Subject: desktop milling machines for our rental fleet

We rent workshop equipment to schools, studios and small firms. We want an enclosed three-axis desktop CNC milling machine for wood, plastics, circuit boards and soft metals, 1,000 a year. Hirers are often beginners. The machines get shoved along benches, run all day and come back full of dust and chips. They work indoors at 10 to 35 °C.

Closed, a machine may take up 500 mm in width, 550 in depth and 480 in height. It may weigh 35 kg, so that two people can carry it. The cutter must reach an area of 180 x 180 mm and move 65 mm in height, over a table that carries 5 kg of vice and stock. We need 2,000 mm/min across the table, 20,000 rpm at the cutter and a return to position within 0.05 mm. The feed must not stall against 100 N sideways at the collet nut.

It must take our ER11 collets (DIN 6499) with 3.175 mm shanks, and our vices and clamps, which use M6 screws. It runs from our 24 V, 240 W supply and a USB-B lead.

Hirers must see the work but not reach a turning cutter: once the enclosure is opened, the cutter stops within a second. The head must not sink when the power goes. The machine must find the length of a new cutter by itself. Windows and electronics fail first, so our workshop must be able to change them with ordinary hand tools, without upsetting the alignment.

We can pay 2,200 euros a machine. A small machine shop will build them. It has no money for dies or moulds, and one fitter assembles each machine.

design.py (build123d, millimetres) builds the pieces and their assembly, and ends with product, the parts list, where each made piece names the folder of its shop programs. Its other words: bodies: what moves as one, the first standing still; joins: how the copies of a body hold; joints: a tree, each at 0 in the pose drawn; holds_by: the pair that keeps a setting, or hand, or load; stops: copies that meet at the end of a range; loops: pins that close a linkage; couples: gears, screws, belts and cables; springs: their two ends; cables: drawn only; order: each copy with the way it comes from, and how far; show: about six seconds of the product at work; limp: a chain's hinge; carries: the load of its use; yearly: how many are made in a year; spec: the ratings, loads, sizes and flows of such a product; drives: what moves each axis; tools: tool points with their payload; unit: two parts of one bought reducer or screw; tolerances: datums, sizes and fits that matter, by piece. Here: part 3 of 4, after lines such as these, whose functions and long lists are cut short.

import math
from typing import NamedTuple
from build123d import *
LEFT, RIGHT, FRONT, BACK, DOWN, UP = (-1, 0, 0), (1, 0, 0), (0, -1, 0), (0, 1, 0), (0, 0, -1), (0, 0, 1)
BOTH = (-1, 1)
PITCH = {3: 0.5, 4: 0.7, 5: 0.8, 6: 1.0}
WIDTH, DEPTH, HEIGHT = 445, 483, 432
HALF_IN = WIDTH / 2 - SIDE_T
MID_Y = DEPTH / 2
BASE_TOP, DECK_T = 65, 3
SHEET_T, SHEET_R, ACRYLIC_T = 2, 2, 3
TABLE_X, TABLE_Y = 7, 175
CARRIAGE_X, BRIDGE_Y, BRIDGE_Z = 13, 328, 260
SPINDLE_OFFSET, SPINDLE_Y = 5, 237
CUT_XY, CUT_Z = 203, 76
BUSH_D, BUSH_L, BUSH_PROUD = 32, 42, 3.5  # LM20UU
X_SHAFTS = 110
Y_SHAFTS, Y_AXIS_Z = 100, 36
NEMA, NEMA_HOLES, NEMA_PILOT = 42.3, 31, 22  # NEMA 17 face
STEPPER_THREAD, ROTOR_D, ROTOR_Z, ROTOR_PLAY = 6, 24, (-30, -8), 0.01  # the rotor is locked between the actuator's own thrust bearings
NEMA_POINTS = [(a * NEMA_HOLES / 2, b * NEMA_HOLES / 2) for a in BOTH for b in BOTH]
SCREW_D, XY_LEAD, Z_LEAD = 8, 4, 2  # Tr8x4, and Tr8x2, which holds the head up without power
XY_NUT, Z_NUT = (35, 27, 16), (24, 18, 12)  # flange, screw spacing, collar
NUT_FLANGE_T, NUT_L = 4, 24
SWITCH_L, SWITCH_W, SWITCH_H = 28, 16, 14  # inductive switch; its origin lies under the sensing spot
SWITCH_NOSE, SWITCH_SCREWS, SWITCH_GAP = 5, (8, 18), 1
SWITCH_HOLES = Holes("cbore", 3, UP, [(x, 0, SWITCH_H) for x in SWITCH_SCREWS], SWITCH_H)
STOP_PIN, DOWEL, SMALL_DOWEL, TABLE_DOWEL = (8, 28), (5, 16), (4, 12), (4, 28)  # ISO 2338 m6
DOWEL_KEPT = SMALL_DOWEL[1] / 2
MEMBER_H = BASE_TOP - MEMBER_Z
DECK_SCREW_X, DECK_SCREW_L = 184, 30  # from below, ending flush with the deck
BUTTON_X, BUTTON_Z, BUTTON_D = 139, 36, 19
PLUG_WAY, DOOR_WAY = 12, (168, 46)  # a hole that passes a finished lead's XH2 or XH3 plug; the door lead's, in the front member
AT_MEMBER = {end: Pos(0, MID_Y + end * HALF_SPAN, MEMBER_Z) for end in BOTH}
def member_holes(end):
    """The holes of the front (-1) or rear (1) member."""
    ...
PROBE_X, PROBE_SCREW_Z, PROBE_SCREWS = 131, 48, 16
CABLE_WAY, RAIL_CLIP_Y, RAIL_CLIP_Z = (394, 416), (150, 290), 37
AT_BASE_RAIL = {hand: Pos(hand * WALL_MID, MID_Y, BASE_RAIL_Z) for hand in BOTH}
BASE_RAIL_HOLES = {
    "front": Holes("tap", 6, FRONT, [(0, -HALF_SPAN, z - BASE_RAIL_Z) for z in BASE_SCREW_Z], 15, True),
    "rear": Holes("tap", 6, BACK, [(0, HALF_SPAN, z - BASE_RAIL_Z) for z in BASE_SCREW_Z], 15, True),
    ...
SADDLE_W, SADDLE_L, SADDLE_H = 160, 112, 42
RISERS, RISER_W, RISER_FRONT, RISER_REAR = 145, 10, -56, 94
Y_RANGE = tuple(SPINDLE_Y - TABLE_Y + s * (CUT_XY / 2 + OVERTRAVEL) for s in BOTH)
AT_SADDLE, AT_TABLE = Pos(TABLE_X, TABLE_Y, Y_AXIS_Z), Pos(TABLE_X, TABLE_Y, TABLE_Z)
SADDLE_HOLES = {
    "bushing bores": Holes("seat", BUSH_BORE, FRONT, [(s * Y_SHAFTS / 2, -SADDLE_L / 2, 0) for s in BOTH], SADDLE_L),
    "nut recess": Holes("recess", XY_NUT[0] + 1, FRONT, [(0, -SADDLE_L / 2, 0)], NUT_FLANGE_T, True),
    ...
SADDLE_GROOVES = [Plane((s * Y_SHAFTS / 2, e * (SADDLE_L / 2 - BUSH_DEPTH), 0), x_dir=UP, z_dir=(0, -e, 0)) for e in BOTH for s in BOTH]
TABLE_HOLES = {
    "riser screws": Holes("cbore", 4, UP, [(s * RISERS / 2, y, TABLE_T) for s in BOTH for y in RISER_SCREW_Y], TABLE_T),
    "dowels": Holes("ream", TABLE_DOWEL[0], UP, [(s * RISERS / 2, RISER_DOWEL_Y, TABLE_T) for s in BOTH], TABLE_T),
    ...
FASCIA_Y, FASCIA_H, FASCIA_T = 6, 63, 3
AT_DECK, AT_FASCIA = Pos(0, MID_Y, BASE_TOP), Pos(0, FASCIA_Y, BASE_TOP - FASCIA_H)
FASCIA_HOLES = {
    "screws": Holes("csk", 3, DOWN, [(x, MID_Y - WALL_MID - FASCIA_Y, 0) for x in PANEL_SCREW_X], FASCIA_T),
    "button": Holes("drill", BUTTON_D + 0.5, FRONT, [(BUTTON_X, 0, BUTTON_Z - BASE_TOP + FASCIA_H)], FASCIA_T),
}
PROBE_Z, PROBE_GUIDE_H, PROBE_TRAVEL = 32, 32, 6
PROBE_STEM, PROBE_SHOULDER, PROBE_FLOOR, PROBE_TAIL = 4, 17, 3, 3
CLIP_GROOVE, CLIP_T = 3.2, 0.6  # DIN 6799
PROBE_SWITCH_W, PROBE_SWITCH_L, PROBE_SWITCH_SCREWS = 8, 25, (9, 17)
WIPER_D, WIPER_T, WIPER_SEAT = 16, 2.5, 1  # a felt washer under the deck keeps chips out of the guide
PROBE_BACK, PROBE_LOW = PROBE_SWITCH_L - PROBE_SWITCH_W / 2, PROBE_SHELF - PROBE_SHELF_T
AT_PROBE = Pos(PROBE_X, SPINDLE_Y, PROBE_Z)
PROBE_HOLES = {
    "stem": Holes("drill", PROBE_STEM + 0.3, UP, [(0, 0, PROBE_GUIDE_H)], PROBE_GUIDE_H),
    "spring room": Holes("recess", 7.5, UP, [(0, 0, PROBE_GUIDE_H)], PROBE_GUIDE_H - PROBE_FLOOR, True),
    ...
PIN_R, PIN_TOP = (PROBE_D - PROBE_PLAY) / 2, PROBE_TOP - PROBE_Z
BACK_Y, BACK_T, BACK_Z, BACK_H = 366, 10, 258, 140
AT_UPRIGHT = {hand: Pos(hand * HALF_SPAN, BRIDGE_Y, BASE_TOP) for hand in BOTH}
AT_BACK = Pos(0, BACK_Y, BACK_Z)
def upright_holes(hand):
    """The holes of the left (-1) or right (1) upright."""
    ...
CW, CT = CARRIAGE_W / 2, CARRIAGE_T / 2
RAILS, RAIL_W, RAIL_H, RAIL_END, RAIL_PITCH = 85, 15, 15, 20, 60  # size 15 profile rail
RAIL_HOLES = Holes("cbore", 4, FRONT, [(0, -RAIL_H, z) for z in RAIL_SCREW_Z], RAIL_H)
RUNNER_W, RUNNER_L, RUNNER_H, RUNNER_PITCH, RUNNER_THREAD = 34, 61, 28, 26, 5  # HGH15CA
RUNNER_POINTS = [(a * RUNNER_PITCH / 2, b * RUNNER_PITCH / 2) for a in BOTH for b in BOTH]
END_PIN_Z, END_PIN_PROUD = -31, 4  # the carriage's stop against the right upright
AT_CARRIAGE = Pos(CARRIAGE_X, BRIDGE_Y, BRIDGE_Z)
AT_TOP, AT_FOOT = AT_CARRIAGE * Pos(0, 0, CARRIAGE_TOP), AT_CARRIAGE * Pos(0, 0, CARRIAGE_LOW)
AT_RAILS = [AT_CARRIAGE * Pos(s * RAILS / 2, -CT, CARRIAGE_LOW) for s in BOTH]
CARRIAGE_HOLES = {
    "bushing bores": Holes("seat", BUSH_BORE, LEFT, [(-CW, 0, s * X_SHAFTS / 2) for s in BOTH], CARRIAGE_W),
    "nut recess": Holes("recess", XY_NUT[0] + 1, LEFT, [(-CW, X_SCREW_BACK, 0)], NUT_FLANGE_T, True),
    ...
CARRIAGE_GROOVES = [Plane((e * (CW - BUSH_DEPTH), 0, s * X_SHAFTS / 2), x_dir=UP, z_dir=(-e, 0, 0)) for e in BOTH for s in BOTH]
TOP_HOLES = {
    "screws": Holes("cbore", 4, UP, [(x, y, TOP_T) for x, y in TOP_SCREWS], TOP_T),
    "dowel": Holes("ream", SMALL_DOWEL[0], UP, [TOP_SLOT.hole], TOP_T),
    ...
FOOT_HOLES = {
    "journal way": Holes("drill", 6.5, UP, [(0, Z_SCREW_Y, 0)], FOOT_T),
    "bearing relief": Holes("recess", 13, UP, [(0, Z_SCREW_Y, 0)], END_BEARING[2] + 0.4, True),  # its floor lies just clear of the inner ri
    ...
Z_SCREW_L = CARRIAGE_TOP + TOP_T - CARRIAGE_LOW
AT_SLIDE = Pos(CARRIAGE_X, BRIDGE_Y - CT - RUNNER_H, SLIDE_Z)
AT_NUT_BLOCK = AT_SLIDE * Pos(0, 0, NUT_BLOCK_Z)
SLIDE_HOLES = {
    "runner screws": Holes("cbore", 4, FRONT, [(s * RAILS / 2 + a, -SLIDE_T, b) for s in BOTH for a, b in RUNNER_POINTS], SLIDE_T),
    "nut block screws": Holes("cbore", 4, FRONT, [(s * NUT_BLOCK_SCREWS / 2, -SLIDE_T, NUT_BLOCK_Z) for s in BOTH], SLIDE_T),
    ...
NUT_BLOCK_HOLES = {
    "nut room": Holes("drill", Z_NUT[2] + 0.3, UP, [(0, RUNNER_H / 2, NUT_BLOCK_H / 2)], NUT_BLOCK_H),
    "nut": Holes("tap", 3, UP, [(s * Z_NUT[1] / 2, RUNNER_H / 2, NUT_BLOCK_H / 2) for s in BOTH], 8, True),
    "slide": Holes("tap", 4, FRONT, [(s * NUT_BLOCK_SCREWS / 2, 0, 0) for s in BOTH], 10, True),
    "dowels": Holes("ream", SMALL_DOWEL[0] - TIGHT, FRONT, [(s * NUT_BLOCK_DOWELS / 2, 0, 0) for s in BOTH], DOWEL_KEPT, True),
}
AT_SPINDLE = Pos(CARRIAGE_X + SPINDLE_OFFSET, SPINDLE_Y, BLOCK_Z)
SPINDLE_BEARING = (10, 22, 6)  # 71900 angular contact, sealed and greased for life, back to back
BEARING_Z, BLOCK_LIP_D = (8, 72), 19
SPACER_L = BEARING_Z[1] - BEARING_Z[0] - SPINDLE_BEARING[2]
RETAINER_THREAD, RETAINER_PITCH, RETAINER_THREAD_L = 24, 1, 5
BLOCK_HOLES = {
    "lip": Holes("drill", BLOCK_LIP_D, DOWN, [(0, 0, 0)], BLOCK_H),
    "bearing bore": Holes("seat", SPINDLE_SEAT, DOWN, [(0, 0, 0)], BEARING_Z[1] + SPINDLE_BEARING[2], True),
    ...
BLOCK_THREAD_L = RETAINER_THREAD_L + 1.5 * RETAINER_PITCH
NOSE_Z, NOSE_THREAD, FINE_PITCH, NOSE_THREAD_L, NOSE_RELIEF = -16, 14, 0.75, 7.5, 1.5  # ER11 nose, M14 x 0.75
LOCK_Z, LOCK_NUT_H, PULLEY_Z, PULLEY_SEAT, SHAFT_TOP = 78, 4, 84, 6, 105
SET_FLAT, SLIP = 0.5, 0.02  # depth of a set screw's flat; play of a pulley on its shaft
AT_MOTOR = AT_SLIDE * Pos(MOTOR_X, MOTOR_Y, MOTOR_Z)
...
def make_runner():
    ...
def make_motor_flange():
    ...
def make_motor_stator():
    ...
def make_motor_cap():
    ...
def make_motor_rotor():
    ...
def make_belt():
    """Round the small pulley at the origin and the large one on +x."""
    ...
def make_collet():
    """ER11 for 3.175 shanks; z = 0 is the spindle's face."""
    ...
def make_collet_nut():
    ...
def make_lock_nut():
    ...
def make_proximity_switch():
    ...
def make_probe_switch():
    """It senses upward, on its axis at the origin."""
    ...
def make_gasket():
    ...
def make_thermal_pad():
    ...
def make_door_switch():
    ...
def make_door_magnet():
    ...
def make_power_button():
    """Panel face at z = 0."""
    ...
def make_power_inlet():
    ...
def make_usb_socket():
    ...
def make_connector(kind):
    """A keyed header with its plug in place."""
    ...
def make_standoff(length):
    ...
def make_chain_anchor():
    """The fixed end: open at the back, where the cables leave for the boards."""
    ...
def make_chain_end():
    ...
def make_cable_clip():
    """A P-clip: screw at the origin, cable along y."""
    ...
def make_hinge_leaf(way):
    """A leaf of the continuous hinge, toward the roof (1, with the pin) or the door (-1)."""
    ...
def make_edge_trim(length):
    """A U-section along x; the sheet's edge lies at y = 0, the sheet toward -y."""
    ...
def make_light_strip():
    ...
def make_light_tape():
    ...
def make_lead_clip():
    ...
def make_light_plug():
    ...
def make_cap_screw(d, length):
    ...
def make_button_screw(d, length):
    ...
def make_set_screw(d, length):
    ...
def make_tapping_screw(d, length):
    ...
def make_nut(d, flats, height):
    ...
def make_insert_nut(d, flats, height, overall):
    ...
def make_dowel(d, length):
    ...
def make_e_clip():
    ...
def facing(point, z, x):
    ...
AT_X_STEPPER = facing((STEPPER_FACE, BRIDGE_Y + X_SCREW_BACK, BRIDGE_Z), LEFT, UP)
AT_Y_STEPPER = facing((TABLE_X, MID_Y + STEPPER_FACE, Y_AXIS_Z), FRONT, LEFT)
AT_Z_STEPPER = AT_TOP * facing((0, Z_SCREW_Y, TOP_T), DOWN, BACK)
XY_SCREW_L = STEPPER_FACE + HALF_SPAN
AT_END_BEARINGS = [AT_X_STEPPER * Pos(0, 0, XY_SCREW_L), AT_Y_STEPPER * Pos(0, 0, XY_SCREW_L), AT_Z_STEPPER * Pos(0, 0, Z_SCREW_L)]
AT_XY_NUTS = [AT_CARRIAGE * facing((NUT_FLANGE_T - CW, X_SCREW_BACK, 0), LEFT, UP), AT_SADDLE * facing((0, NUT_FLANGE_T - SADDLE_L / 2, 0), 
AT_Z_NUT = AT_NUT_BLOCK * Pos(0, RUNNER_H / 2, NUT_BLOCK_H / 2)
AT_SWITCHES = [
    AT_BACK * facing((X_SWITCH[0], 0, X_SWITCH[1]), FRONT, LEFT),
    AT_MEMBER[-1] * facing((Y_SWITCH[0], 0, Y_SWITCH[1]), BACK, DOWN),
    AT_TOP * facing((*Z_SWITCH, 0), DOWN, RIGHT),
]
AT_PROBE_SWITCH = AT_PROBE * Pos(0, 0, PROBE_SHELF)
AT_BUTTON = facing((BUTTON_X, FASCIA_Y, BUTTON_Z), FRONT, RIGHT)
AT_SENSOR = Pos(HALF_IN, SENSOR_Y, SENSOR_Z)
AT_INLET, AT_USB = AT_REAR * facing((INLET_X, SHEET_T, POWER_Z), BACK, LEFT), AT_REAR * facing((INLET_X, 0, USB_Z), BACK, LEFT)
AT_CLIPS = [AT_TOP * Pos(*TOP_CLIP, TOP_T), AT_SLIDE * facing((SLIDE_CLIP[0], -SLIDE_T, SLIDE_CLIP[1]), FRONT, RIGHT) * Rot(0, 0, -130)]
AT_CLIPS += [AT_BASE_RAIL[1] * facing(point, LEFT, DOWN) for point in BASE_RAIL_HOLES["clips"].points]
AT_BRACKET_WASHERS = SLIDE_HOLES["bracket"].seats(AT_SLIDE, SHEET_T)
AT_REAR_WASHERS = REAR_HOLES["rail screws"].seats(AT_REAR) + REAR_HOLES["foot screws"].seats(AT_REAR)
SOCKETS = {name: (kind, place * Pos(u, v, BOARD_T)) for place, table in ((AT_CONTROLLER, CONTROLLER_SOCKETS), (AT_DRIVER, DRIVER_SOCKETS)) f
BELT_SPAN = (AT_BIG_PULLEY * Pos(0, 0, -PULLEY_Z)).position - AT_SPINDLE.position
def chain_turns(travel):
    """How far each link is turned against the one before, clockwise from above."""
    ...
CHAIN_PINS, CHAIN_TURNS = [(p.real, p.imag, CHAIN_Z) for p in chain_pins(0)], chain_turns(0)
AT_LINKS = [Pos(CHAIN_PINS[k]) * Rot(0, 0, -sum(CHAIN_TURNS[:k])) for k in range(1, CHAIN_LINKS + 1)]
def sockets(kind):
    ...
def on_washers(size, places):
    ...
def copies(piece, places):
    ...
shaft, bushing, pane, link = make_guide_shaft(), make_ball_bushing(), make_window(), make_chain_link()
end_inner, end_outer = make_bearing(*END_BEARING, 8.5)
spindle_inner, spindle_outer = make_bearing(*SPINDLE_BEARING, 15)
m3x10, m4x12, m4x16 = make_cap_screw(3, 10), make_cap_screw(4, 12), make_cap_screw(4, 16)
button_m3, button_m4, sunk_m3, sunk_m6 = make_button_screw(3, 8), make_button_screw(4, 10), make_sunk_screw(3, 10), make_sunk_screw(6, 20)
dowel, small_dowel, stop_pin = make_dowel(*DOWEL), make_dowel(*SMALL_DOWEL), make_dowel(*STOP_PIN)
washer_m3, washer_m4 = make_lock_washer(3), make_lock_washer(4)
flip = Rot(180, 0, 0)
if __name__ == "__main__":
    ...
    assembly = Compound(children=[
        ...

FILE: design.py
        *copies(shaft, [facing((0, BRIDGE_Y, BRIDGE_Z + s * X_SHAFTS / 2), RIGHT, UP) for s in BOTH]),  # Guide shaft
        *copies(shaft, [facing((TABLE_X + s * Y_SHAFTS / 2, MID_Y, Y_AXIS_Z), BACK, UP) for s in BOTH]),  # Guide shaft
        *copies(sunk_m6, [p for hand in BOTH for p in upright_holes(hand)["shaft screws"].seats(AT_UPRIGHT[hand])]),  # Shaft screw
        *copies(sunk_m6, [p for end in BOTH for p in member_holes(end)["shaft screws"].seats(AT_MEMBER[end])]),  # Shaft screw
        *copies(make_stepper(True), [AT_X_STEPPER, AT_Y_STEPPER]),  # Stepper motor
        *copies(make_lead_screw(XY_SCREW_L), [AT_X_STEPPER, AT_Y_STEPPER]),  # Lead screw
        *copies(make_drive_nut(*XY_NUT), AT_XY_NUTS),  # Drive nut
        *copies(tube(XY_NUT[2] - 2, XY_NUT[2], 12), [p * Pos(0, 0, 2 - NUT_L) for p in AT_XY_NUTS]),  # Nut collar
        *copies(tube(XY_NUT[2] - 2, XY_NUT[2] - 0.4, 10), [p * Pos(0, 0, -10) for p in AT_XY_NUTS]),  # Nut spring
        AT_Z_STEPPER * make_stepper(False),  # Z stepper motor-1
        AT_Z_STEPPER * make_lead_screw(Z_SCREW_L),  # Z lead screw-1
        AT_Z_NUT * make_drive_nut(*Z_NUT),  # Z drive nut-1
        AT_Z_NUT * Pos(0, 0, 2 - NUT_L) * tube(Z_NUT[2] - 2, Z_NUT[2], 12),  # Z nut collar-1
        AT_Z_NUT * Pos(0, 0, -10) * tube(Z_NUT[2] - 2, Z_NUT[2] - 0.4, 10),  # Z nut spring-1
        *copies(make_cap_screw(3, 45), [p * Pos(a, b, -3) for p in (AT_X_STEPPER, AT_Y_STEPPER) for a, b in NEMA_POINTS]),  # Stepper screw
        *copies(m3x10, TOP_HOLES["motor"].seats(AT_TOP)),  # Z motor screw
        *copies(m3x10, [p * Pos(s * XY_NUT[1] / 2, 0, NUT_FLANGE_T) for p in AT_XY_NUTS for s in BOTH]),  # Flange screw
        *copies(m3x10, NUT_BLOCK_HOLES["nut"].seats(AT_NUT_BLOCK, NUT_FLANGE_T)),  # Flange screw
        *copies(end_inner, AT_END_BEARINGS),  # End bearing inner
        *copies(end_outer, AT_END_BEARINGS),  # End bearing outer
        *copies(bushing, [AT_CARRIAGE * facing((e * (CW + BUSH_PROUD), 0, s * X_SHAFTS / 2), (e, 0, 0), UP) for e in BOTH for s in BOTH]),  # Ball bushing
        *copies(bushing, [AT_SADDLE * facing((s * Y_SHAFTS / 2, e * (SADDLE_L / 2 + BUSH_PROUD), 0), (0, e, 0), UP) for e in BOTH for s in BOTH]),  # Ball bushing

        *copies(make_circlip(), [AT_CARRIAGE * p.location for p in CARRIAGE_GROOVES] + [AT_SADDLE * p.location for p in SADDLE_GROOVES]),  # Bushing circlip
        AT_SADDLE * make_saddle(),  # Saddle-1
        *copies(stop_pin, SADDLE_HOLES["switch target"].seats(AT_SADDLE, -SADDLE_HOLES["switch target"].depth)),  # Target pin
        *copies(make_riser(), [AT_SADDLE * Pos(s * RISERS / 2, 0, SADDLE_H / 2) for s in BOTH]),  # Riser
        *copies(make_dowel(*TABLE_DOWEL), SADDLE_HOLES["dowels"].seats(AT_SADDLE, -SADDLE_HOLES["dowels"].depth)),  # Table dowel
        AT_TABLE * make_table(),  # Table-1
        *copies(make_cap_screw(4, 25), TABLE_HOLES["riser screws"].seats(AT_TABLE)),  # Table screw
        AT_DECK * make_deck(),  # Deck-1
        *copies(make_cap_screw(3, DECK_SCREW_L), [p for end in BOTH for p in member_holes(end)["deck screw heads"].seats(AT_MEMBER[end], DECK_SCREW_L - DECK_T - MEMBER_H)]),  # Deck screw
        AT_FASCIA * make_fascia(),  # Fascia-1
        *copies(sunk_m3, FASCIA_HOLES["screws"].seats(AT_FASCIA)),  # Fascia screw
        AT_BUTTON * make_power_button(),  # Power button-1
        AT_BUTTON * tube(11, 16, 1.8),  # Button lens-1
        AT_BUTTON * Pos(0, 0, -FASCIA_T) * flip * make_nut(BUTTON_D, 22, 3),  # Button nut-1
        AT_PROBE * make_probe_housing(),  # Probe housing-1
        AT_PROBE * make_probe_pin(),  # Probe pin-1
        AT_PROBE * Pos(0, 0, PROBE_FLOOR) * make_probe_spring(),  # Probe spring-1
        AT_PROBE * Pos(0, 0, -CLIP_T) * make_e_clip(),  # Probe clip-1
        AT_PROBE * Pos(0, 0, PROBE_GUIDE_H - WIPER_SEAT) * tube(2 * PIN_R, WIPER_D, WIPER_T),  # Probe wiper-1
        AT_PROBE_SWITCH * make_probe_switch(),  # Probe switch-1
        *copies(m3x10, PROBE_HOLES["switch"].seats(AT_PROBE)),  # Probe switch screw
        *copies(m4x16, BASE_RAIL_HOLES["probe screws"].seats(AT_BASE_RAIL[1])),  # Probe screw
        *copies(make_proximity_switch(), AT_SWITCHES),  # Proximity switch
        *copies(make_cap_screw(3, 16), [p for place in AT_SWITCHES for p in SWITCH_HOLES.seats(place)]),  # Switch screw

        AT_UPRIGHT[-1] * make_left_upright(),  # Left upright-1
        AT_UPRIGHT[1] * make_right_upright(),  # Right upright-1
        *copies(small_dowel, [p for hand in BOTH for p in upright_holes(hand)["dowel"].seats(AT_UPRIGHT[hand], -DOWEL_KEPT)]),  # Upright dowel
        *copies(make_cap_screw(6, 60), [p for hand in BOTH for p in BASE_RAIL_HOLES["upright screws"].seats(AT_BASE_RAIL[hand])]),  # Upright screw
        AT_BACK * make_bridge_plate(),  # Bridge plate-1
        *copies(make_cap_screw(5, 16), [p for hand in BOTH for p in upright_holes(hand)["plate screws"].seats(AT_UPRIGHT[hand])]),  # Bridge screw
        *copies(stop_pin, BACK_HOLES["stop pin"].seats(AT_BACK, -STOP_PIN[1] - 2)),  # X stop pin
        AT_CARRIAGE * make_carriage(),  # Carriage-1
        *copies(make_profile_rail(), AT_RAILS),  # Profile rail
        *copies(m4x16, [p for place in AT_RAILS for p in RAIL_HOLES.seats(place)]),  # Rail screw
        *copies(dowel, CARRIAGE_HOLES["stop pins"].seats(AT_CARRIAGE, -CARRIAGE_HOLES["stop pins"].depth)),  # Z stop pin
        *copies(dowel, CARRIAGE_HOLES["end pin"].seats(AT_CARRIAGE, END_PIN_PROUD - DOWEL[1])),  # X end pin
        AT_TOP * make_top_plate(),  # Top plate-1
        *copies(small_dowel, CARRIAGE_HOLES["dowels"].seats(AT_CARRIAGE, -CARRIAGE_HOLES["dowels"].depth)),  # Top dowel
        *copies(m4x12, TOP_HOLES["screws"].seats(AT_TOP)),  # Top screw
        AT_FOOT * make_foot_plate(),  # Foot plate-1
        *copies(small_dowel, CARRIAGE_HOLES["foot dowels"].seats(AT_CARRIAGE, -DOWEL_KEPT)),  # Foot dowel
        *copies(make_button_screw(4, 16), FOOT_HOLES["screws"].seats(AT_FOOT)),  # Foot screw

        *copies(make_runner(), [AT_SLIDE * Pos(s * RAILS / 2, RUNNER_H, 0) for s in BOTH]),  # Runner
        AT_SLIDE * make_slide(),  # Slide-1
        *copies(m4x12, SLIDE_HOLES["runner screws"].seats(AT_SLIDE)),  # Runner screw
        AT_NUT_BLOCK * make_nut_block(),  # Nut block-1
        *copies(small_dowel, NUT_BLOCK_HOLES["dowels"].seats(AT_NUT_BLOCK, -DOWEL_KEPT)),  # Nut block dowel
        *copies(m4x16, SLIDE_HOLES["nut block screws"].seats(AT_SLIDE)),  # Nut block screw
        AT_SPINDLE * make_spindle_block(),  # Spindle block-1
        *copies(small_dowel, SLIDE_HOLES["dowels"].seats(AT_SLIDE, -SLIDE_HOLES["dowels"].depth)),  # Block dowel
        *copies(make_cap_screw(5, 40), BLOCK_HOLES["screws"].seats(AT_SPINDLE)),  # Block screw
        AT_SPINDLE * make_spindle_shaft(),  # Spindle shaft-1
        *copies(spindle_inner, [AT_SPINDLE * Pos(0, 0, z) for z in BEARING_Z]),  # Spindle bearing inner
        *copies(spindle_outer, [AT_SPINDLE * Pos(0, 0, z) for z in BEARING_Z]),  # Spindle bearing outer
        AT_SPINDLE * Pos(0, 0, BEARING_Z[1] - SPACER_L) * make_inner_spacer(),  # Inner spacer-1
        AT_SPINDLE * Pos(0, 0, BEARING_Z[1] - SPACER_L) * make_outer_spacer(),  # Outer spacer-1
        AT_SPINDLE * Pos(0, 0, LOCK_Z) * make_lock_nut(),  # Lock nut-1
        AT_SPINDLE * make_bearing_retainer(),  # Bearing retainer-1
        AT_SPINDLE * Pos(0, 0, NOSE_Z) * make_collet(),  # Collet-1
        AT_SPINDLE * Pos(0, 0, NOSE_Z) * make_collet_nut(),  # Collet nut-1
        AT_SPINDLE * Pos(0, 0, PULLEY_Z) * make_spindle_pulley(),  # Spindle pulley-1
        AT_BIG_PULLEY * make_motor_pulley(),  # Motor pulley-1
        *copies(make_set_screw(3, 4), [p * facing((0, SET_FLAT - bore / 2 - 4, SET_SCREW_Z), FRONT, RIGHT) for p, bore in ((AT_SPINDLE * Pos(0, 0, PULLEY_Z), PULLEY_SEAT), (AT_BIG_PULLEY, MOTOR_SHAFT))]),  # Set screw
        AT_SPINDLE * facing((0, 0, PULLEY_Z + TRACK_Z), UP, BELT_SPAN) * make_belt(),  # Belt-1
        AT_MOTOR * make_motor_bracket(),  # Motor bracket-1
        *copies(washer_m4, AT_BRACKET_WASHERS),  # Bracket lock washer
        *copies(button_m4, on_washers(4, AT_BRACKET_WASHERS)),  # Bracket screw
        AT_MOTOR * make_motor_flange(),  # Motor flange-1
        AT_MOTOR * Pos(0, 0, MOTOR_STACK[0]) * make_motor_stator(),  # Motor stator-1
        AT_MOTOR * Pos(0, 0, MOTOR_STACK[1]) * make_motor_cap(),  # Motor cap-1
        AT_MOTOR * make_motor_rotor(),  # Motor rotor-1
        *copies(make_button_screw(4, 12), [AT_MOTOR * Pos(x, y, MOTOR_FLANGE_T) for x, y in MOTOR_POINTS]),  # Motor screw
        *copies(make_insert_nut(4, 7, 3.2, 5), [AT_MOTOR * Pos(x, y, -SHEET_T) * flip for x, y in MOTOR_POINTS]),  # Motor nut

        AT_ANCHOR * make_chain_anchor(),  # Chain anchor-1
        *copies(sunk_m3, BACK_HOLES["chain"].seats(AT_BACK, 2 * LINK_WALL)),  # Anchor screw
        *copies(link, AT_LINKS),  # Chain link
        AT_CHAIN_END * make_chain_end(),  # Chain end-1
        AT_ARM * make_chain_arm(),  # Chain arm-1
        *copies(button_m4, ARM_HOLES["carriage screws"].seats(AT_ARM)),  # Arm screw
        *copies(button_m3, ARM_HOLES["chain screws"].seats(AT_ARM)),  # Chain screw
        *copies(make_cable_clip(), AT_CLIPS),  # Cable clip
        *copies(button_m3, [p * Pos(0, 0, 2) for p in AT_CLIPS]),  # Clip screw
        *copies(make_standoff(BOARD_LIFT), BACK_HOLES["boards"].seats(AT_BACK)),  # Board standoff
        *copies(make_thermal_pad(), [AT_CONTROLLER * Pos(u, v, -BOARD_LIFT) for u, v in STEPPER_CHIPS.values()]),  # Thermal pad
        AT_CONTROLLER * make_controller_board(),  # Controller board-1
        AT_DRIVER * make_spindle_board(),  # Spindle board-1
        *copies(make_button_screw(3, 6), CONTROLLER_HOLES.seats(AT_CONTROLLER) + DRIVER_HOLES.seats(AT_DRIVER)),  # Board screw
        *copies(make_connector("XH2"), sockets("XH2")),  # Connector XH2
        *copies(make_connector("XH3"), sockets("XH3")),  # Connector XH3
        *copies(make_connector("XH4"), sockets("XH4")),  # Connector XH4
        *copies(make_connector("VH2"), sockets("VH2")),  # Connector VH2
        *copies(make_connector("VH8"), sockets("VH8")),  # Connector VH8
        *copies(make_standoff(COVER_LIFT), BACK_HOLES["cover"].seats(AT_BACK)),  # Cover standoff
        Pos(COVER_X, BACK_Y + BACK_T, BACK_Z) * make_gasket(),  # Cover gasket-1
        AT_SEAL[-1] * make_left_seal(),  # Left seal-1
        AT_SEAL[1] * make_right_seal(),  # Right seal-1
        AT_COVER * make_board_cover(),  # Board cover-1
        *copies(button_m3, COVER_HOLES.seats(AT_COVER)),  # Cover screw

        AT_SIDE[-1] * make_left_side(),  # Left side-1
        AT_SIDE[1] * make_right_side(),  # Right side-1
        *copies(make_button_screw(5, 25), [facing((hand * WIDTH / 2, y, z), (hand, 0, 0), UP) for hand in BOTH for y, z in SIDE_SCREWS]),  # Side screw
        *copies(pane, [facing((hand * (HALF_IN + ACRYLIC_T / 2) - ACRYLIC_T / 2, WINDOW_Y[0], WINDOW_Z[0]), RIGHT, BACK) for hand in BOTH]),  # Window
        *copies(make_tapping_screw(2.2, 9.5), [p for hand in BOTH for p in side_holes(hand)["pane pilots"].seats(AT_SIDE[hand], ACRYLIC_T)]),  # Window screw
        AT_SENSOR * make_door_switch(),  # Door switch-1
        *copies(make_tapping_screw(2.2, 25), side_holes(1)["door switch pilots"].seats(AT_SIDE[1], SENSOR_W)),  # Door switch screw
        AT_TOP_RAIL * make_top_rail(),  # Top rail-1
        AT_ROOF * make_roof(),  # Roof-1
        *copies(make_edge_trim(ROOF_L), [AT_ROOF * Pos(hand * ROOF_HALF, ROOF_L / 2, SHEET_T / 2) * Rot(0, 0, -90 * hand) for hand in BOTH]),  # Roof trim
        Pos(0, LIGHT_Y, ROOF_Z - SHEET_T - TAPE_T / 2) * make_light_tape(),  # Light tape-1
        Pos(0, LIGHT_Y, ROOF_Z - SHEET_T - TAPE_T) * make_light_strip(),  # Light strip-1
        *copies(make_lead_clip(), [Pos(LEAD_X, y, LEAD_Z) for y in LEAD_CLIP_Y]),  # Lead clip
        AT_LIGHT_PLUG * make_light_plug(),  # Light plug-1
        AT_HINGE * make_hinge_leaf(1),  # Hinge roof leaf-1
        AT_HINGE * make_hinge_leaf(-1),  # Hinge door leaf-1
        *copies(sunk_m3, [p for way in BOTH for p in LEAF_HOLES[way].seats(AT_HINGE)]),  # Hinge screw
        *copies(make_insert_nut(3, 5.5, 2.4, 4), [p * flip for p in LEAF_HOLES[1].seats(AT_HINGE, -LEAF_T - SHEET_T)]),  # Hinge nut
        Pos(0, HINGE_Y - HINGE_SCREW_Y, ROOF_Z - ACRYLIC_T - STRIP_T / 2) * make_hinge_strip(),  # Hinge strip-1
        AT_DOOR * make_door(),  # Door-1
        AT_DOOR * Pos(0, -HANDLE_W / 2, HANDLE_Z) * make_handle(),  # Handle-1
        *copies(make_button_screw(3, 6), DOOR_HOLES["handle screws"].seats(AT_DOOR)),  # Handle screw
        AT_DOOR * Pos(MAGNET_X, ACRYLIC_T + MAGNET[1] / 2, MAGNET_Z) * make_door_magnet(),  # Door magnet-1
        AT_REAR * make_rear_panel(),  # Rear panel-1
        AT_REAR * Pos(0, SHEET_T / 2, REAR_H) * Rot(90, 0, 0) * make_edge_trim(REAR_TRIM_L),  # Rear trim-1
        *copies(washer_m3, AT_REAR_WASHERS),  # Rear lock washer
        *copies(button_m3, on_washers(3, AT_REAR_WASHERS) + REAR_HOLES["USB screws"].seats(AT_REAR)),  # Rear screw
        AT_INLET * make_power_inlet(),  # Power inlet-1
        AT_INLET * Pos(0, 0, -SHEET_T) * flip * make_nut(POWER_D, 19, 3),  # Inlet nut-1
        AT_USB * make_usb_socket(),  # USB socket-1
    ])


# ================================================================ cables
def run(body, d, *corners):
    """Points and headings of a cable laid along straight runs, each corner rounded to a little over three diameters."""
    corners = [Vector(c) for c in corners]
    ways = [(b - a).normalized() for a, b in zip(corners, corners[1:])]
    marks = [(corners[0], ways[0])]
    for corner, before, after in zip(corners[1:], ways, ways[1:]):
        reach = 3.2 * d * math.tan(math.radians(before.get_angle(after)) / 2)
        marks += [(corner - before * reach, before), (corner + after * reach, after)]
    marks.append((corners[-1], ways[-1]))
    apart = [m for m, following in zip(marks, marks[1:]) if (following[0] - m[0]).length > 3] + [marks[-1]]
    return [[body, [round(v, 2) for v in point], [round(v, 3) for v in way]] for point, way in [marks[0], *apart[1:]]]


def cable(d, *runs, finish="black rubber"):
    return {"d": d, "finish": finish, "through": [mark for marks in runs for mark in marks]}


def plug(name):
    kind, place = SOCKETS[name]
    return (place * Pos(0, 0, PLUGS[kind[:2]][4])).position


def link_body(number):
    return f"chain link {number}" if number in ROLLING_LINKS else "frame"


def spot(place, *offset):
    return (place * Pos(*offset)).position


def lead(switch, out=0):
    return spot(AT_SWITCHES[switch], SWITCH_L - SWITCH_NOSE + out, 0, SWITCH_H / 2)


def enter(name, *corners):
    """The last length of a lead: along its corners, level through its hole in a seal, and forward onto its plug."""
    hand = 1 if name in ENTRIES[1] else -1
    (d, z), y, top = ENTRIES[hand][name], ENTRY_Y[hand], plug(name)
    return run("frame", d, *corners, (Vector(corners[-1]).X, y, z), (top.X + hand * (y - top.Y), y, z)) + [["frame", list(top), FRONT]]


def base_cable(name, y, x, *start):
    """From the base through the rail's cable way, up behind the right upright and in under the board cover."""
    return cable(ENTRIES[1][name][0], enter(name, *start, (202, y, 57), (202, y, 145), (x, ENTRY_Y[1], 195)))


def along_rail(across, up):
    """A cable's straight run through the clips on the right base rail."""
    eye = spot(AT_CLIPS[2], *CLIP_EYE)
    return [(eye.X + across, y + 20 * s, eye.Z + up) for y, s in zip(RAIL_CLIP_Y, BOTH)]


def chain_cable(name, lift, start, x, *end):
    """From the carriage, over the chain's fixed run and down into its moving end, through its links, out of the anchor and in under the board cover."""
    d, level, back = ENTRIES[1][name][0], CHAIN_Z + lift, CHAIN_Y + 2 * CHAIN_R
    links = [(k, spot(AT_LINKS[k - 1], LINK_PITCH / 2, 0, lift), spot(AT_LINKS[k - 1], 1, 0, 0) - spot(AT_LINKS[k - 1], 0, 0, 0)) for k in range(ROLLING_LINKS[-1], ROLLING_LINKS[0] - 2, -1)]
    return (run("carriage", d, *start, (start[-1][0], back, level), (AT_CHAIN_END.position.X - LINK_PITCH / 2, back, level))
            + [[link_body(k), list(middle), list(way)] for k, middle, way in links] + enter(name, (CHAIN_START, CHAIN_Y, level), (x, CHAIN_Y, level), *end))


CLIP_EYE = (CLIP_REACH, 0, CABLE_D / 2 + 1)
SPINDLE_LOOP = [  # 280 between the two clips; the slide's lowest place takes 250 at bends of three diameters
    ["slide", list(spot(AT_MOTOR, 20, 20, 56)), [0.7, 0.45, -0.55]],
    ["slide", [20, 259, 355], [0.4, 0.05, -0.9]],
    ["slide", list(spot(AT_CLIPS[1], *CLIP_EYE)), [0.77, 0, -0.64]],
    ["slide", [74, 228, 311], [0.15, -1, 0]],
    ["slide", [67, 180, 346], [-0.1, -0.1, 1]],
    ["carriage", [58, 216, 379], [-0.15, 1, 0]],
]
CABLES = [
    cable(CABLE_D, SPINDLE_LOOP, chain_cable("spindle motor", -5, [(48, 290, 369), (48, 340, 369), (68, 398, 369)], 180, (186, 410, 335.5))),
    cable(5, chain_cable("Z motor", 2, [spot(AT_Z_STEPPER, 0, NEMA / 2 + 6, -30), (62, 292, 394), (52, 410, 386)], 184, (196, 416, 342.5))),
    cable(3, chain_cable("Z home", 7, [lead(2), lead(2, 20), (80, 274, 377), (68, 310, 377), (40, 412, 377)], 188, (188, 391, 347.5), (204, 400, 347.5), (204, 402, 250), (170, 406, 222))),
    cable(4, enter("X motor", spot(AT_X_STEPPER, 0, NEMA / 2 + 6, -30), (189, 392, BRIDGE_Z), (170, 400, 288))),
    cable(3, enter("X home", lead(0), lead(0, 10), (X_LEAD, 390, 295), (X_LEAD, 390, 215), (162, 404, 215))),
    base_cable("Y motor", 412, 200, spot(AT_Y_STEPPER, -8, NEMA / 2 + 3, -30), (110, 430.5, 12), (165, 412, 57)),
    base_cable("Y home", 408, 176, lead(1), lead(1, 13), (165, 51.5, 12), *along_rail(-1.6, 1.7), (165, 370, 57), (165, 408, 57)),
    base_cable("probe", 404.5, 180, spot(AT_PROBE_SWITCH, 0, PROBE_BACK, PROBE_SWITCH_W / 2), (PROBE_X, 404.5, 18.7), (176, 404.5, 57)),
    base_cable("door", 401, 184, (197, 23.5, SENSOR_Z), (197, 23.5, DOOR_WAY[1]), (DOOR_WAY[0], 23.5, DOOR_WAY[1]), (DOOR_WAY[0], 62, DOOR_WAY[1]), *along_rail(1.6, 1.7), (170, 370, 57), (170, 401, 57)),
    base_cable("button", 397, 189, spot(AT_BUTTON, 0, 0, -30), (BUTTON_X, 80, BUTTON_Z), *along_rail(0, -1.9), (175, 372, 57), (175, 397, 57)),
    cable(3, run("frame", 3, (LIGHT_L / 2, LIGHT_Y, LEAD_Z), (LEAD_X, LIGHT_Y, LEAD_Z), (LEAD_X, 405, LEAD_Z), spot(AT_LIGHT_PLUG, 0, 0, LIGHT_PLUG[2] / 2))),
    cable(3, enter("light", spot(AT_LIGHT_PLUG, 0, 0, -LIGHT_PLUG[2] / 2), spot(AT_LIGHT_PLUG, 0, 0, -50), (203, 452, 263), (170, 452, 263))),
    # a loop in each of these two lets the rear panel be laid aside while they are plugged in and the board cover goes on
    cable(5, enter("supply", spot(AT_INLET, 0, 0, -12), (INLET_X, 446, 288), (INLET_X, 450, 385), (-200, ENTRY_Y[-1], 385))),
    cable(4, enter("USB", spot(AT_USB, 0, 0, -20), (INLET_X, 443, 225), (INLET_X, 443, 120), (-198, ENTRY_Y[-1], 120))),
    *[cable(d, run("frame", d, plug(a), (plug(a).X, lane, plug(a).Z), (plug(b).X, lane, plug(b).Z), plug(b)), finish=finish)
      for d, lane, a, b, finish in ((4, 418, "spindle power", "power in", "red rubber"), (3, 410, "spindle control", "control in", "black rubber"))],
]


# ================================================================ product
def some(name, first, last=None):
    """Copies 1 to first, or first to last."""
    return [f"{name}-{k}" for k in (range(first, last + 1) if last else range(1, first + 1))]


def put(what, way=None, travel=60):
    step = {"put": [what] if isinstance(what, str) else what}
    return step | {"from": list(way), "travel": travel} if way else step


def group(name, *steps):
    return {"group": name, "steps": list(steps)}


def cut(seconds, start, end):
    count, moves = max(math.ceil(abs(end["x"] - start["x"]) / (LINK_PITCH / 2)), 1), []
    for step in range(1, count + 1):
        move = {joint: start[joint] + (end[joint] - start[joint]) * step / count for joint in end}
        turns = chain_turns(move["x"])
        move |= {link_body(k): turns[k - 1] - CHAIN_TURNS[k - 1] for k in ROLLING_LINKS[1:-1]}
        moves.append({"move": {joint: round(value, 3) for joint, value in move.items()}, "seconds": round(seconds / count, 3), "steady": True})
    return moves


def made(material, finish, *names):
    return {name: {"folder": name.lower().replace(" ", "_"), "material": material, "finish": finish} for name in names}


def standard(size, *names, finish="stainless steel"):
    return {name: {"bought": size, "finish": finish} for name in names}


def unit(name, material, finish, grams, *threads):
    return {"bought": name, "material": material, "finish": finish, "grams": grams} | ({"threads": list(threads)} if threads else {})


def thread(male, d, pitch, start, end):
    start, end = ([0, 0, z] if isinstance(z, (int, float)) else list(z) for z in (start, end))
    return {"male": male, "d": d, "pitch": pitch, "from": start, "to": end}


def connectors(table):
    order = list(SOCKETS)
    return [f"Connector {kind}-{sum(SOCKETS[n][0] == kind for n in order[:order.index(name) + 1])}" for name, (kind, _, _) in table.items()]


ALUMINIUM, SHEET = "aluminium 6061-T6", "aluminium 5052-H32"
ACTUATOR = "NEMA 17 linear actuator stepper motor 1.5 A 0.45 N m, rotor locked in preloaded thrust bearings (330 N running, 600 N static, end play 0.01)"
XY_DRIVE = f"{ACTUATOR}, rear mounting by four 3.2 through holes, with Tr8x{XY_LEAD} lead screw and anti-backlash nut"
Z_DRIVE = f"{ACTUATOR}, face mounting by four M3, with Tr8x{Z_LEAD} lead screw and anti-backlash nut"
SPINDLE_MOTOR = "brushless motor 57 mm 24 V 130 W 8000 rpm with Hall sensors"
Z_GUIDE = "linear guide HGR15 with HGH15CA block"
CHAIN, HINGE = f"drag chain 11 x 19, R{CHAIN_R}, {CHAIN_LINKS} links, with end brackets", "continuous hinge 32 x 2 x 410"
ANGULAR = "sealed angular contact ball bearing 71900 C 2RZ P4, 10 x 22 x 6"
BUTTON = "latching push button switch 19 mm 24 V 3 A with blue ring light"

PIECES = {
    **made(ALUMINIUM, "aluminium", "Rear member", "Front member", "Base rail", "Saddle", "Riser", "Table", "Fascia", "Probe housing", "Left upright", "Right upright",
           "Bridge plate", "Carriage", "Top plate", "Slide", "Nut block", "Spindle block", "Spindle pulley", "Motor pulley", "Top rail", "Handle", "Hinge strip"),
    **made(ALUMINIUM, "black anodised aluminium", "Foot plate"),
    **made(SHEET, "aluminium", "Deck", "Board cover"),
    **made(SHEET, "#77747c paint", "Roof"),
    **made(SHEET, "white paint", "Rear panel"),
    **made("hardened shaft steel", "chrome", "Guide shaft"),
    **made("alloy steel 42CrMo4", "steel", "Spindle shaft", "Inner spacer", "Outer spacer"),
    **made("stainless steel 303", "stainless steel", "Probe pin", "Bearing retainer"),
    **made("stainless steel 304", "stainless steel", "Motor bracket", "Chain arm", "Probe spring"),
    **made("plywood", "#c47f45 bamboo", "Left side", "Right side"),  # cross-laminated bamboo board, worked as plywood
    **made("acrylic", "clear", "Window", "Door"),
    **made("foam", "black foam", "Left seal", "Right seal"),  # closed-cell EPDM
    **made("FR4", "green", "Controller board", "Spindle board"),
    "Stepper motor": unit(XY_DRIVE, "steel", "black paint", 240),
    "Lead screw": unit(XY_DRIVE, "stainless steel", "stainless steel", 170),
    "Drive nut": unit(XY_DRIVE, "acetal (POM)", "black plastic", 8),
    "Nut collar": unit(XY_DRIVE, "brass", "brass", 5),
    "Nut spring": unit(XY_DRIVE, "stainless steel", "stainless steel", 1),

    "Z stepper motor": unit(Z_DRIVE, "steel", "black paint", 240, *[thread(False, 3, PITCH[3], (a, b, 0), (a, b, -STEPPER_THREAD)) for a, b in NEMA_POINTS]),
    "Z lead screw": unit(Z_DRIVE, "stainless steel", "stainless steel", 120),
    "Z drive nut": unit(Z_DRIVE, "acetal (POM)", "black plastic", 4),
    "Z nut collar": unit(Z_DRIVE, "brass", "brass", 3),
    "Z nut spring": unit(Z_DRIVE, "stainless steel", "stainless steel", 1),
    "Ball bushing": unit("linear ball bushing LM20UU with wipers", "steel", "steel", 87),
    "Bushing circlip": unit("internal circlip DIN 472 32x1.2", "spring steel", "blackened steel", 2) | {"flexible": True},
    "Profile rail": unit(Z_GUIDE, "steel", "#6b6b6e steel", 270),
    "Runner": unit(Z_GUIDE, "steel", "blackened steel", 180, *[thread(False, 4, PITCH[4], (a, -RUNNER_H, b), (a, RUNNER_THREAD - RUNNER_H, b)) for a, b in RUNNER_POINTS]),
    "Spindle bearing inner": unit(ANGULAR, "steel", "steel", 3),
    "Spindle bearing outer": unit(ANGULAR, "steel", "steel", 6),
    "Lock nut": unit("bearing lock nut KM0 M10x0.75", "steel", "steel", 4, thread(False, SPINDLE_BEARING[0], FINE_PITCH, 0, LOCK_NUT_H)),
    "Collet": unit("ER11 collet 3.175", "spring steel", "steel", 6),
    "Collet nut": unit("ER11-A collet nut M14x0.75", "steel", "steel", 12, thread(False, NOSE_THREAD, FINE_PITCH, 5.7, -1.5)),
    "Belt": unit("endless woven flat belt 6 x 0.8 x 175", "rubber", "black rubber", 1),
    "Motor flange": unit(SPINDLE_MOTOR, "aluminium", "aluminium", 100),
    "Motor stator": unit(SPINDLE_MOTOR, "steel", "black paint", 370),
    "Motor cap": unit(SPINDLE_MOTOR, "aluminium", "aluminium", 80),
    "Motor rotor": unit(SPINDLE_MOTOR, "steel", "steel", 130),
    "Proximity switch": unit("all-metal inductive proximity switch 24 V NPN, range 5 mm, 28 x 16 x 14", "PBT-GF30", "black plastic", 15),
    "Probe switch": unit("precision inductive proximity switch 24 V NPN, range 2 mm, repeats to 0.01, 25 x 8 x 8", "zinc", "nickel", 8,
                         *[thread(False, 3, PITCH[3], (0, y, 0), (0, y, PROBE_SWITCH_W)) for y in PROBE_SWITCH_SCREWS]),
    "Probe wiper": unit("oiled felt washer 9 x 16 x 2.5", "felt", "grey felt", 0.1),
    "Door switch": unit("magnetic reed door switch 24 V 0.5 A", "ABS", "#62803f plastic", 20),
    "Door magnet": unit("self-adhesive block magnet 17 x 14 x 2", "steel", "nickel", 4),
    "Power button": unit(BUTTON, "stainless steel", "stainless steel", 22, thread(True, BUTTON_D, 1, 0, -18)),
    "Button lens": unit(BUTTON, "PC", "#2a78ff plastic", 1),
    "Button nut": unit("panel nut M19x1", "brass", "nickel", 3, thread(False, BUTTON_D, 1, 0, 3)),
    "Power inlet": unit("GX16 two-pin panel socket 24 V 10 A", "zinc", "nickel", 10, thread(True, POWER_D, 1, 0, -12)),
    "Inlet nut": unit("panel nut M16x1", "brass", "nickel", 3, thread(False, POWER_D, 1, 0, 3)),
    "USB socket": unit("USB-B panel socket with lead", "PVC", "black plastic", 12, *[thread(False, 3, PITCH[3], (s * USB_SCREWS / 2, 0, 0), (s * USB_SCREWS / 2, 0, -8)) for s in BOTH]),
    "Light strip": unit("self-adhesive LED light strip 24 V 4 W", "PC", "white plastic", 25),
    "Light tape": unit("double-sided acrylic foam tape 10 x 0.8, 360 long", "foam", "grey foam", 2),
    "Light plug": unit("JST SM two-way inline connector", "PA6", "black plastic", 2),  # hangs on its two leads
    "Lead clip": unit("self-adhesive cable clip 3 mm", "PA6", "black plastic", 0.4),
    **{f"Connector {kind}": unit(f"JST {kind[:2]} {kind[2]}-way header with plug", "PA6", "white plastic", 1) for kind, _ in SOCKETS.values()},
    "Chain anchor": unit(CHAIN, "PA6", "black plastic", 7),
    "Chain link": unit(CHAIN, "PA6", "black plastic", 3),
    "Chain end": unit(CHAIN, "PA6", "black plastic", 6, *[thread(False, 3, PITCH[3], (x, 0, LINK_H / 2 + CHAIN_END_PAD), (x, 0, LINK_H / 2 - 2 * LINK_WALL)) for x in CHAIN_END_SCREWS]),
    "Cable clip": unit("nylon P-clip 8 mm", "PA6", "black plastic", 1),
    "Board standoff": unit("hex standoff M3x8 male-female", "brass", "brass", 1.5, thread(True, 3, PITCH[3], 0, -5), thread(False, 3, PITCH[3], BOARD_LIFT, BOARD_LIFT - STANDOFF_THREAD[BOARD_LIFT])),
    "Thermal pad": unit("soft self-adhesive silicone thermal gap pad 25 x 20 x 9, 3 W/mK", "silicone", "grey rubber", 13),
    "Cover gasket": unit("self-adhesive EPDM foam sealing tape 8 x 3, laid as a frame", "foam", "black foam", 3),
    "Cover standoff": unit("hex standoff M3x70 male-female", "brass", "brass", 15, thread(True, 3, PITCH[3], 0, -5), thread(False, 3, PITCH[3], COVER_LIFT, COVER_LIFT - STANDOFF_THREAD[COVER_LIFT])),
    "Hinge roof leaf": unit(HINGE, "aluminium", "aluminium", 55),
    "Hinge door leaf": unit(HINGE, "aluminium", "aluminium", 40),
    "Roof trim": unit("adhesive-lined edge trim 5 x 7 for 2 mm sheet, 280 long", "PVC", "black plastic", 9),
    "Rear trim": unit("adhesive-lined edge trim 5 x 7 for 2 mm sheet, 418 long", "PVC", "black plastic", 13),
    "Bracket lock washer": unit("ribbed conical lock washer M4, 4.3 x 7 x 0.5", "stainless steel", "stainless steel", 0.1),
    "Rear lock washer": unit("ribbed conical lock washer M3, 3.2 x 5.5 x 0.45", "stainless steel", "stainless steel", 0.06),
    **standard("BEARING 625", "End bearing inner", "End bearing outer", finish="steel"),
    **standard("ISO4762 M3x10", "Flange screw", "Z motor screw", "Probe switch screw"),
    **standard("ISO4762 M3x16", "Switch screw"),
    **standard("ISO4762 M3x30", "Deck screw"),
    **standard("ISO4762 M3x45", "Stepper screw"),
    **standard("ISO4762 M4x12", "Top screw", "Runner screw"),
    **standard("ISO4762 M4x16", "Probe screw", "Nut block screw"),
    **standard("ISO4762 M4x16", "Rail screw", finish="blackened steel"),
    **standard("ISO4762 M4x25", "Table screw"),
    **standard("ISO4762 M5x16", "Bridge screw"),
    **standard("ISO4762 M5x40", "Block screw"),
    **standard("ISO4762 M6x25", "Base screw"),
    **standard("ISO4762 M6x60", "Upright screw"),
    **standard("ISO7380 M3x6", "Board screw", "Handle screw"),
    **standard("ISO7380 M3x8", "Chain screw", "Clip screw", "Cover screw", "Rear screw"),
    **standard("ISO7380 M4x10", "Bracket screw", "Arm screw"),
    **standard("ISO7380 M4x12", "Motor screw"),
    **standard("ISO7380 M4x16", "Foot screw"),
    **standard("ISO7380 M5x25", "Side screw"),
    **standard("ISO10642 M3x10", "Fascia screw", "Anchor screw", "Hinge screw"),
    **standard("ISO10642 M6x20", "Shaft screw"),
    **standard("ISO4026 M3x4", "Set screw"),
    **standard("TAPPING 2.2x9.5", "Window screw"),
    **standard("TAPPING 2.2x25", "Door switch screw"),
    **standard("ISO10511 M3", "Hinge nut"),
    **standard("ISO10511 M4", "Motor nut"),
    **standard("ISO2338 4x12", "Base dowel", "Upright dowel", "Top dowel", "Foot dowel", "Nut block dowel", "Block dowel"),
    **standard("ISO2338 4x28", "Table dowel"),
    **standard("ISO2338 5x16", "Z stop pin", "X end pin"),
    **standard("ISO2338 8x28", "X stop pin", "Target pin"),
    **standard("DIN6799 3.2", "Probe clip"),
}
PIECES["Spindle shaft"]["threads"] = [thread(True, NOSE_THREAD, FINE_PITCH, NOSE_Z, NOSE_Z + NOSE_THREAD_L), thread(True, SPINDLE_BEARING[0], FINE_PITCH, PULLEY_Z, LOCK_Z - 1)]
PIECES["Spindle block"]["threads"] = [thread(False, RETAINER_THREAD, RETAINER_PITCH, 0, BLOCK_THREAD_L)]
PIECES["Bearing retainer"]["threads"] = [thread(True, RETAINER_THREAD, RETAINER_PITCH, RETAINER_THREAD_L, 0)]

ORDER = [
    # base and Y drive
    put("Rear member-1"),
    put(["Stepper motor-2", "Lead screw-2"], FRONT), put(some("Stepper screw", 5, 8), FRONT),
    put(some("Guide shaft", 3, 4), FRONT), put(some("Shaft screw", 7, 8), BACK),
    group("saddle", put("Saddle-1"), put(some("Bushing circlip", 5, 6), FRONT), put(some("Bushing circlip", 7, 8), BACK), put(some("Ball bushing", 5, 6), FRONT), put(some("Ball bushing", 7, 8), BACK),
          put(["Drive nut-2", "Nut collar-2", "Nut spring-2"], FRONT), put(some("Flange screw", 3, 4), FRONT), put("Target pin-1", FRONT), put(some("Table dowel", 2), UP)),
    put("@saddle", FRONT, 220),
    *[group(f"rail {k}", put(f"Base rail-{k}"), put(f"Base dowel-{2 * k - 1}", FRONT), put(f"Base dowel-{2 * k}", BACK)) for k in (1, 2)],
    put("@rail 1", FRONT), put("@rail 2", FRONT), put(some("Base screw", 5, 8), BACK),
    group("front", put("Front member-1"), put(["End bearing inner-2", "End bearing outer-2"], BACK), put("Proximity switch-2", BACK), put(some("Switch screw", 3, 4), BACK)),
    put("@front", FRONT), put(some("Base screw", 4) + some("Shaft screw", 5, 6), FRONT),
    group("probe", put("Probe housing-1"), put("Probe spring-1", UP), put("Probe pin-1", UP), put("Probe clip-1", LEFT), put("Probe wiper-1", UP),
          put("Probe switch-1", LEFT), put(some("Probe switch screw", 2), DOWN)),
    put("@probe", UP, 70), put(some("Probe screw", 2), RIGHT), put(some("Cable clip", 3, 4), DOWN), put(some("Clip screw", 3, 4), LEFT),
    put(some("Riser", 2), UP), put("Deck-1", UP), put(some("Deck screw", 4), DOWN, 70), put("Table-1", UP), put(some("Table screw", 6), UP),
    # spindle
    group("cartridge", put("Spindle shaft-1"), put(["Spindle bearing inner-1", "Spindle bearing outer-1"], UP, 110), put("Inner spacer-1", UP, 110), put("Outer spacer-1", UP, 110),
          put(["Spindle bearing inner-2", "Spindle bearing outer-2"], UP), put("Lock nut-1", UP)),
    group("spindle", put("Spindle block-1"), put("@cartridge", DOWN, 120), put("Bearing retainer-1", DOWN), put("Spindle pulley-1", UP), put("Set screw-1", FRONT),
          put("Collet-1", DOWN), put("Collet nut-1", DOWN)),
    # carriage with the Z axis
    group("slide", put("Nut block-1"), put(["Z drive nut-1", "Z nut collar-1", "Z nut spring-1"], UP), put(some("Flange screw", 5, 6), UP),
          put(some("Nut block dowel", 2), FRONT), put("Slide-1", FRONT), put(some("Nut block screw", 2) + some("Block dowel", 2), FRONT)),
    group("top plate", put("Top plate-1"), put(["Z stepper motor-1", "Z lead screw-1"], UP, 220), put(some("Z motor screw", 4), DOWN),
          put("Proximity switch-3", DOWN), put(some("Switch screw", 5, 6), DOWN)),
    group("foot plate", put("Foot plate-1"), put(["End bearing inner-3", "End bearing outer-3"], UP)),
    group("spindle motor", put("Motor bracket-1"), put(["Motor flange-1", "Motor stator-1", "Motor cap-1", "Motor rotor-1"], UP), put(some("Motor screw", 4), UP, 90), put(some("Motor nut", 4), DOWN)),
    group("head", put("Carriage-1"), put(some("Bushing circlip", 2), LEFT), put(some("Bushing circlip", 3, 4), RIGHT),
          put(some("Ball bushing", 2), LEFT), put(some("Ball bushing", 3, 4) + ["X end pin-1"], RIGHT),
          put(["Drive nut-1", "Nut collar-1", "Nut spring-1"], LEFT), put(some("Flange screw", 2), LEFT), put(some("Z stop pin", 2), FRONT),
          put(some("Profile rail", 2), FRONT), put(some("Rail screw", 6), FRONT), put(some("Runner", 2), UP, 100),
          put("@slide", FRONT), put(some("Runner screw", 8), FRONT),
          put(some("Top dowel", 2), UP), put("@top plate", UP, 220), put(some("Top screw", 4), UP),
          put(some("Foot dowel", 2), DOWN), put("@foot plate", DOWN), put(some("Foot screw", 2), DOWN),
          put("@spindle motor", FRONT), put(some("Bracket lock washer", 2), FRONT, 90), put(some("Bracket screw", 2), FRONT, 90), put("Motor pulley-1", DOWN), put("Set screw-2", FRONT),
          put("@spindle", FRONT), put(some("Block screw", 2), FRONT), {"put": ["Belt-1"], "in_place": "wound"},  # endless: slipped over the rims with the motor slackened
          put("Cable clip-1", UP), put("Clip screw-1", UP), put("Cable clip-2", FRONT), put("Clip screw-2", FRONT),
          put("Chain arm-1", BACK), put(some("Arm screw", 2), BACK, 100)),
    # bridge, boards and chain
    group("controller", put("Controller board-1"), put(connectors(CONTROLLER_SOCKETS), BACK)),
    group("spindle driver", put("Spindle board-1"), put(connectors(DRIVER_SOCKETS), BACK)),
    group("bridge plate", put("Bridge plate-1"), put(["X stop pin-1", "Proximity switch-1"], FRONT), put(some("Switch screw", 2), FRONT)),
    group("left upright", put("Left upright-1"), put(["End bearing inner-1", "End bearing outer-1"], RIGHT)),
    group("bridge", put("Right upright-1"), put(["Stepper motor-1", "Lead screw-1"], LEFT), put(some("Stepper screw", 4), LEFT),
          put(some("Guide shaft", 2), LEFT), put(some("Shaft screw", 3, 4), RIGHT), put("@head", LEFT, 300),
          put("@bridge plate", BACK, 120), put(some("Bridge screw", 5, 8), RIGHT),
          put("@left upright", LEFT), put(some("Bridge screw", 4) + some("Shaft screw", 2), LEFT), put(some("Upright dowel", 2), DOWN)),
    put("@bridge", UP), put(some("Upright screw", 4), DOWN, 80),
    put(some("Board standoff", 10) + some("Cover standoff", 4), BACK), put(some("Thermal pad", 3), BACK, 80),
    put("@controller", BACK, 80), put("@spindle driver", BACK, 80), put(some("Board screw", 10), BACK),
    put("Cover gasket-1", BACK, 80), put(["Left seal-1", "Right seal-1"], BACK, 80),
    put("Chain anchor-1", UP), put(some("Anchor screw", 2), UP),
    *[{"put": [link], "in_place": "opened"} for link in [*some("Chain link", CHAIN_LINKS), "Chain end-1"]],  # sold clipped together
    put(some("Chain screw", 2), UP), put("Light plug-1", BACK),
    # enclosure
    group("left side", put("Left side-1"), put("Window-1", RIGHT), put(some("Window screw", 6), RIGHT)),
    group("right side", put("Right side-1"), put(["Window-2", "Door switch-1"], LEFT), put(some("Window screw", 7, 12) + some("Door switch screw", 2), LEFT)),
    put("@left side", LEFT), put(some("Side screw", 4), LEFT), put("Top rail-1", BACK), put("Side screw-5", LEFT),
    put("@right side", RIGHT), put(some("Side screw", 6, 10), RIGHT),
    group("fascia", put("Fascia-1"), put(["Power button-1", "Button lens-1"], FRONT), put("Button nut-1", BACK)),
    put("@fascia", FRONT), put(some("Fascia screw", 3), DOWN),  # after the door switch's lead is drawn in behind it
    group("roof", put("Roof-1"), put("Roof trim-1", LEFT), put("Roof trim-2", RIGHT), put(["Light tape-1", *some("Lead clip", 2)], DOWN), put("Light strip-1", DOWN),
          put(["Hinge roof leaf-1", "Hinge door leaf-1"], UP), put(some("Hinge screw", 5, 8), UP), put(some("Hinge nut", 4), DOWN)),
    put("@roof", BACK, 320),
    group("door", put("Door-1"), put("Handle-1", FRONT), put(some("Handle screw", 2) + ["Door magnet-1"], BACK)),
    put("Hinge strip-1", FRONT, 200), put("@door", FRONT, 200), put(some("Hinge screw", 4), UP),
    group("rear panel", put("Rear panel-1"), put("Rear trim-1", UP), put("Power inlet-1", BACK), put(["Inlet nut-1", "USB socket-1"], FRONT), put(some("Rear screw", 7, 8), BACK)),
    put("Board cover-1", BACK, 110), put(some("Cover screw", 4), BACK),  # once every lead is plugged in and pressed into its slit
    put("@rear panel", BACK), put(some("Rear lock washer", 3), BACK), put(some("Rear screw", 3), BACK), put(some("Rear lock washer", 4, 6), DOWN), put(some("Rear screw", 4, 6), DOWN),
]

JOB = [(seconds, dict(zip(("x", "y", "z", "spindle"), pose))) for seconds, *pose in (
    (0, 0, 0, 0, 0), (0.9, PROBE_X - CARRIAGE_X - SPINDLE_OFFSET, Y_RANGE[0], -CUT_Z, 0), (0.5, 70, -20, -20, 720), (0.5, 70, -20, -90, 1800),
    (0.8, -112, -20, -90, 3600), (0.8, -112, 145, -90, 5400), (0.8, 70, 145, -90, 7200), (0.8, 70, -20, -90, 9000), (0.7, 0, 0, 0, 9720))]

product = {
    "name": "Desktop CNC milling machine",
    "yearly": 1000,
    "pieces": PIECES,
    "bodies": {
        "frame": ["Rear member-1"],
        "table": ["Saddle-1", "Table-1", "Drive nut-2", "Nut collar-2", "Nut spring-2", "Target pin-1", *some("Ball bushing", 5, 8), *some("Bushing circlip", 5, 8), *some("Flange screw", 3, 4),
                  *some("Riser", 2), *some("Table dowel", 2), *some("Table screw", 6)],
        "carriage": ["Carriage-1", "Drive nut-1", "Nut collar-1", "Nut spring-1", "Top plate-1", "Foot plate-1", "Z stepper motor-1", "End bearing outer-3", "Proximity switch-3",
                     "Chain arm-1", "Chain end-1", f"Chain link-{CHAIN_LINKS}", "Cable clip-1", "Clip screw-1", "X end pin-1", *some("Ball bushing", 4), *some("Bushing circlip", 4), *some("Flange screw", 2),
                     *some("Profile rail", 2), *some("Rail screw", 6), *some("Z stop pin", 2), *some("Top dowel", 2), *some("Top screw", 4), *some("Foot screw", 2),
                     *some("Foot dowel", 2), *some("Z motor screw", 4), *some("Switch screw", 5, 6), *some("Arm screw", 2), *some("Chain screw", 2)],
        "slide": ["Slide-1", "Nut block-1", "Z drive nut-1", "Z nut collar-1", "Z nut spring-1", "Spindle block-1", "Outer spacer-1", "Bearing retainer-1", "Belt-1", "Motor bracket-1",
                  "Motor flange-1", "Motor stator-1", "Motor cap-1", "Cable clip-2", "Clip screw-2", *some("Runner", 2), *some("Runner screw", 8), *some("Nut block screw", 2),
                  *some("Flange screw", 5, 6), *some("Block dowel", 2), *some("Block screw", 2), *some("Spindle bearing outer", 2), *some("Bracket screw", 2),
                  *some("Motor screw", 4), *some("Motor nut", 4), *some("Nut block dowel", 2), *some("Bracket lock washer", 2)],
        "spindle": ["Spindle shaft-1", "Inner spacer-1", "Lock nut-1", "Collet-1", "Collet nut-1", "Spindle pulley-1", "Set screw-1", *some("Spindle bearing inner", 2)],
        "spindle rotor": ["Motor rotor-1", "Motor pulley-1", "Set screw-2"],
        "x screw": ["Lead screw-1", "End bearing inner-1"],
        "y screw": ["Lead screw-2", "End bearing inner-2"],
        "z screw": ["Z lead screw-1", "End bearing inner-3"],
        "probe": ["Probe pin-1", "Probe clip-1"],
        "door": ["Door-1", "Hinge door leaf-1", "Handle-1", "Door magnet-1", "Hinge strip-1", *some("Handle screw", 2), *some("Hinge screw", 4)],
        **{link_body(k): [f"Chain link-{k}"] for k in ROLLING_LINKS},
    },
    "joins": [
        *[[bush, "Carriage-1", "glue"] for bush in some("Ball bushing", 4)],  # retaining compound
        *[[bush, "Saddle-1", "glue"] for bush in some("Ball bushing", 5, 8)],
        *[[ring, seat, "press"] for ring, seat in zip(some("End bearing outer", 3), ("Left upright-1", "Front member-1", "Foot plate-1"))],
        *[[ring, "Spindle shaft-1", "press"] for ring in some("Spindle bearing inner", 2)],  # push fits, clamped by the lock nut
        *[[ring, "Spindle block-1", "press"] for ring in some("Spindle bearing outer", 2)],  # they slide into the warmed block, and the retainer clamps them
        *[[pin, f"Base rail-{k // 2 + 1}", "press"] for k, pin in enumerate(some("Base dowel", 4))],
        ["Upright dowel-1", "Left upright-1", "press"], ["Upright dowel-2", "Right upright-1", "press"],
        *[[pin, "Nut block-1", "press"] for pin in some("Nut block dowel", 2)],
        *[[pin, "Saddle-1", "press"] for pin in ("Target pin-1", *some("Table dowel", 2))],
        *[[pin, "Carriage-1", "press"] for pin in ["X end pin-1", *some("Z stop pin", 2), *some("Top dowel", 2), *some("Foot dowel", 2)]],
        *[[pin, "Slide-1", "press"] for pin in some("Block dowel", 2)],
        ["X stop pin-1", "Bridge plate-1", "press"],
        *[[socket, "Controller board-1", "solder"] for socket in connectors(CONTROLLER_SOCKETS)],
        *[[socket, "Spindle board-1", "solder"] for socket in connectors(DRIVER_SOCKETS)],
        *[[stuck, "Roof-1", "glue"] for stuck in ("Light tape-1", *some("Lead clip", 2), *some("Roof trim", 2))],
        ["Light strip-1", "Light tape-1", "glue"], ["Rear trim-1", "Rear panel-1", "glue"],
        ["Cover gasket-1", "Bridge plate-1", "glue"], ["Left seal-1", "Cover gasket-1", "glue"], ["Right seal-1", "Cover gasket-1", "glue"],
        *[[pad, "Bridge plate-1", "glue"] for pad in some("Thermal pad", 3)],
        ["Door magnet-1", "Door-1", "glue"],
    ],
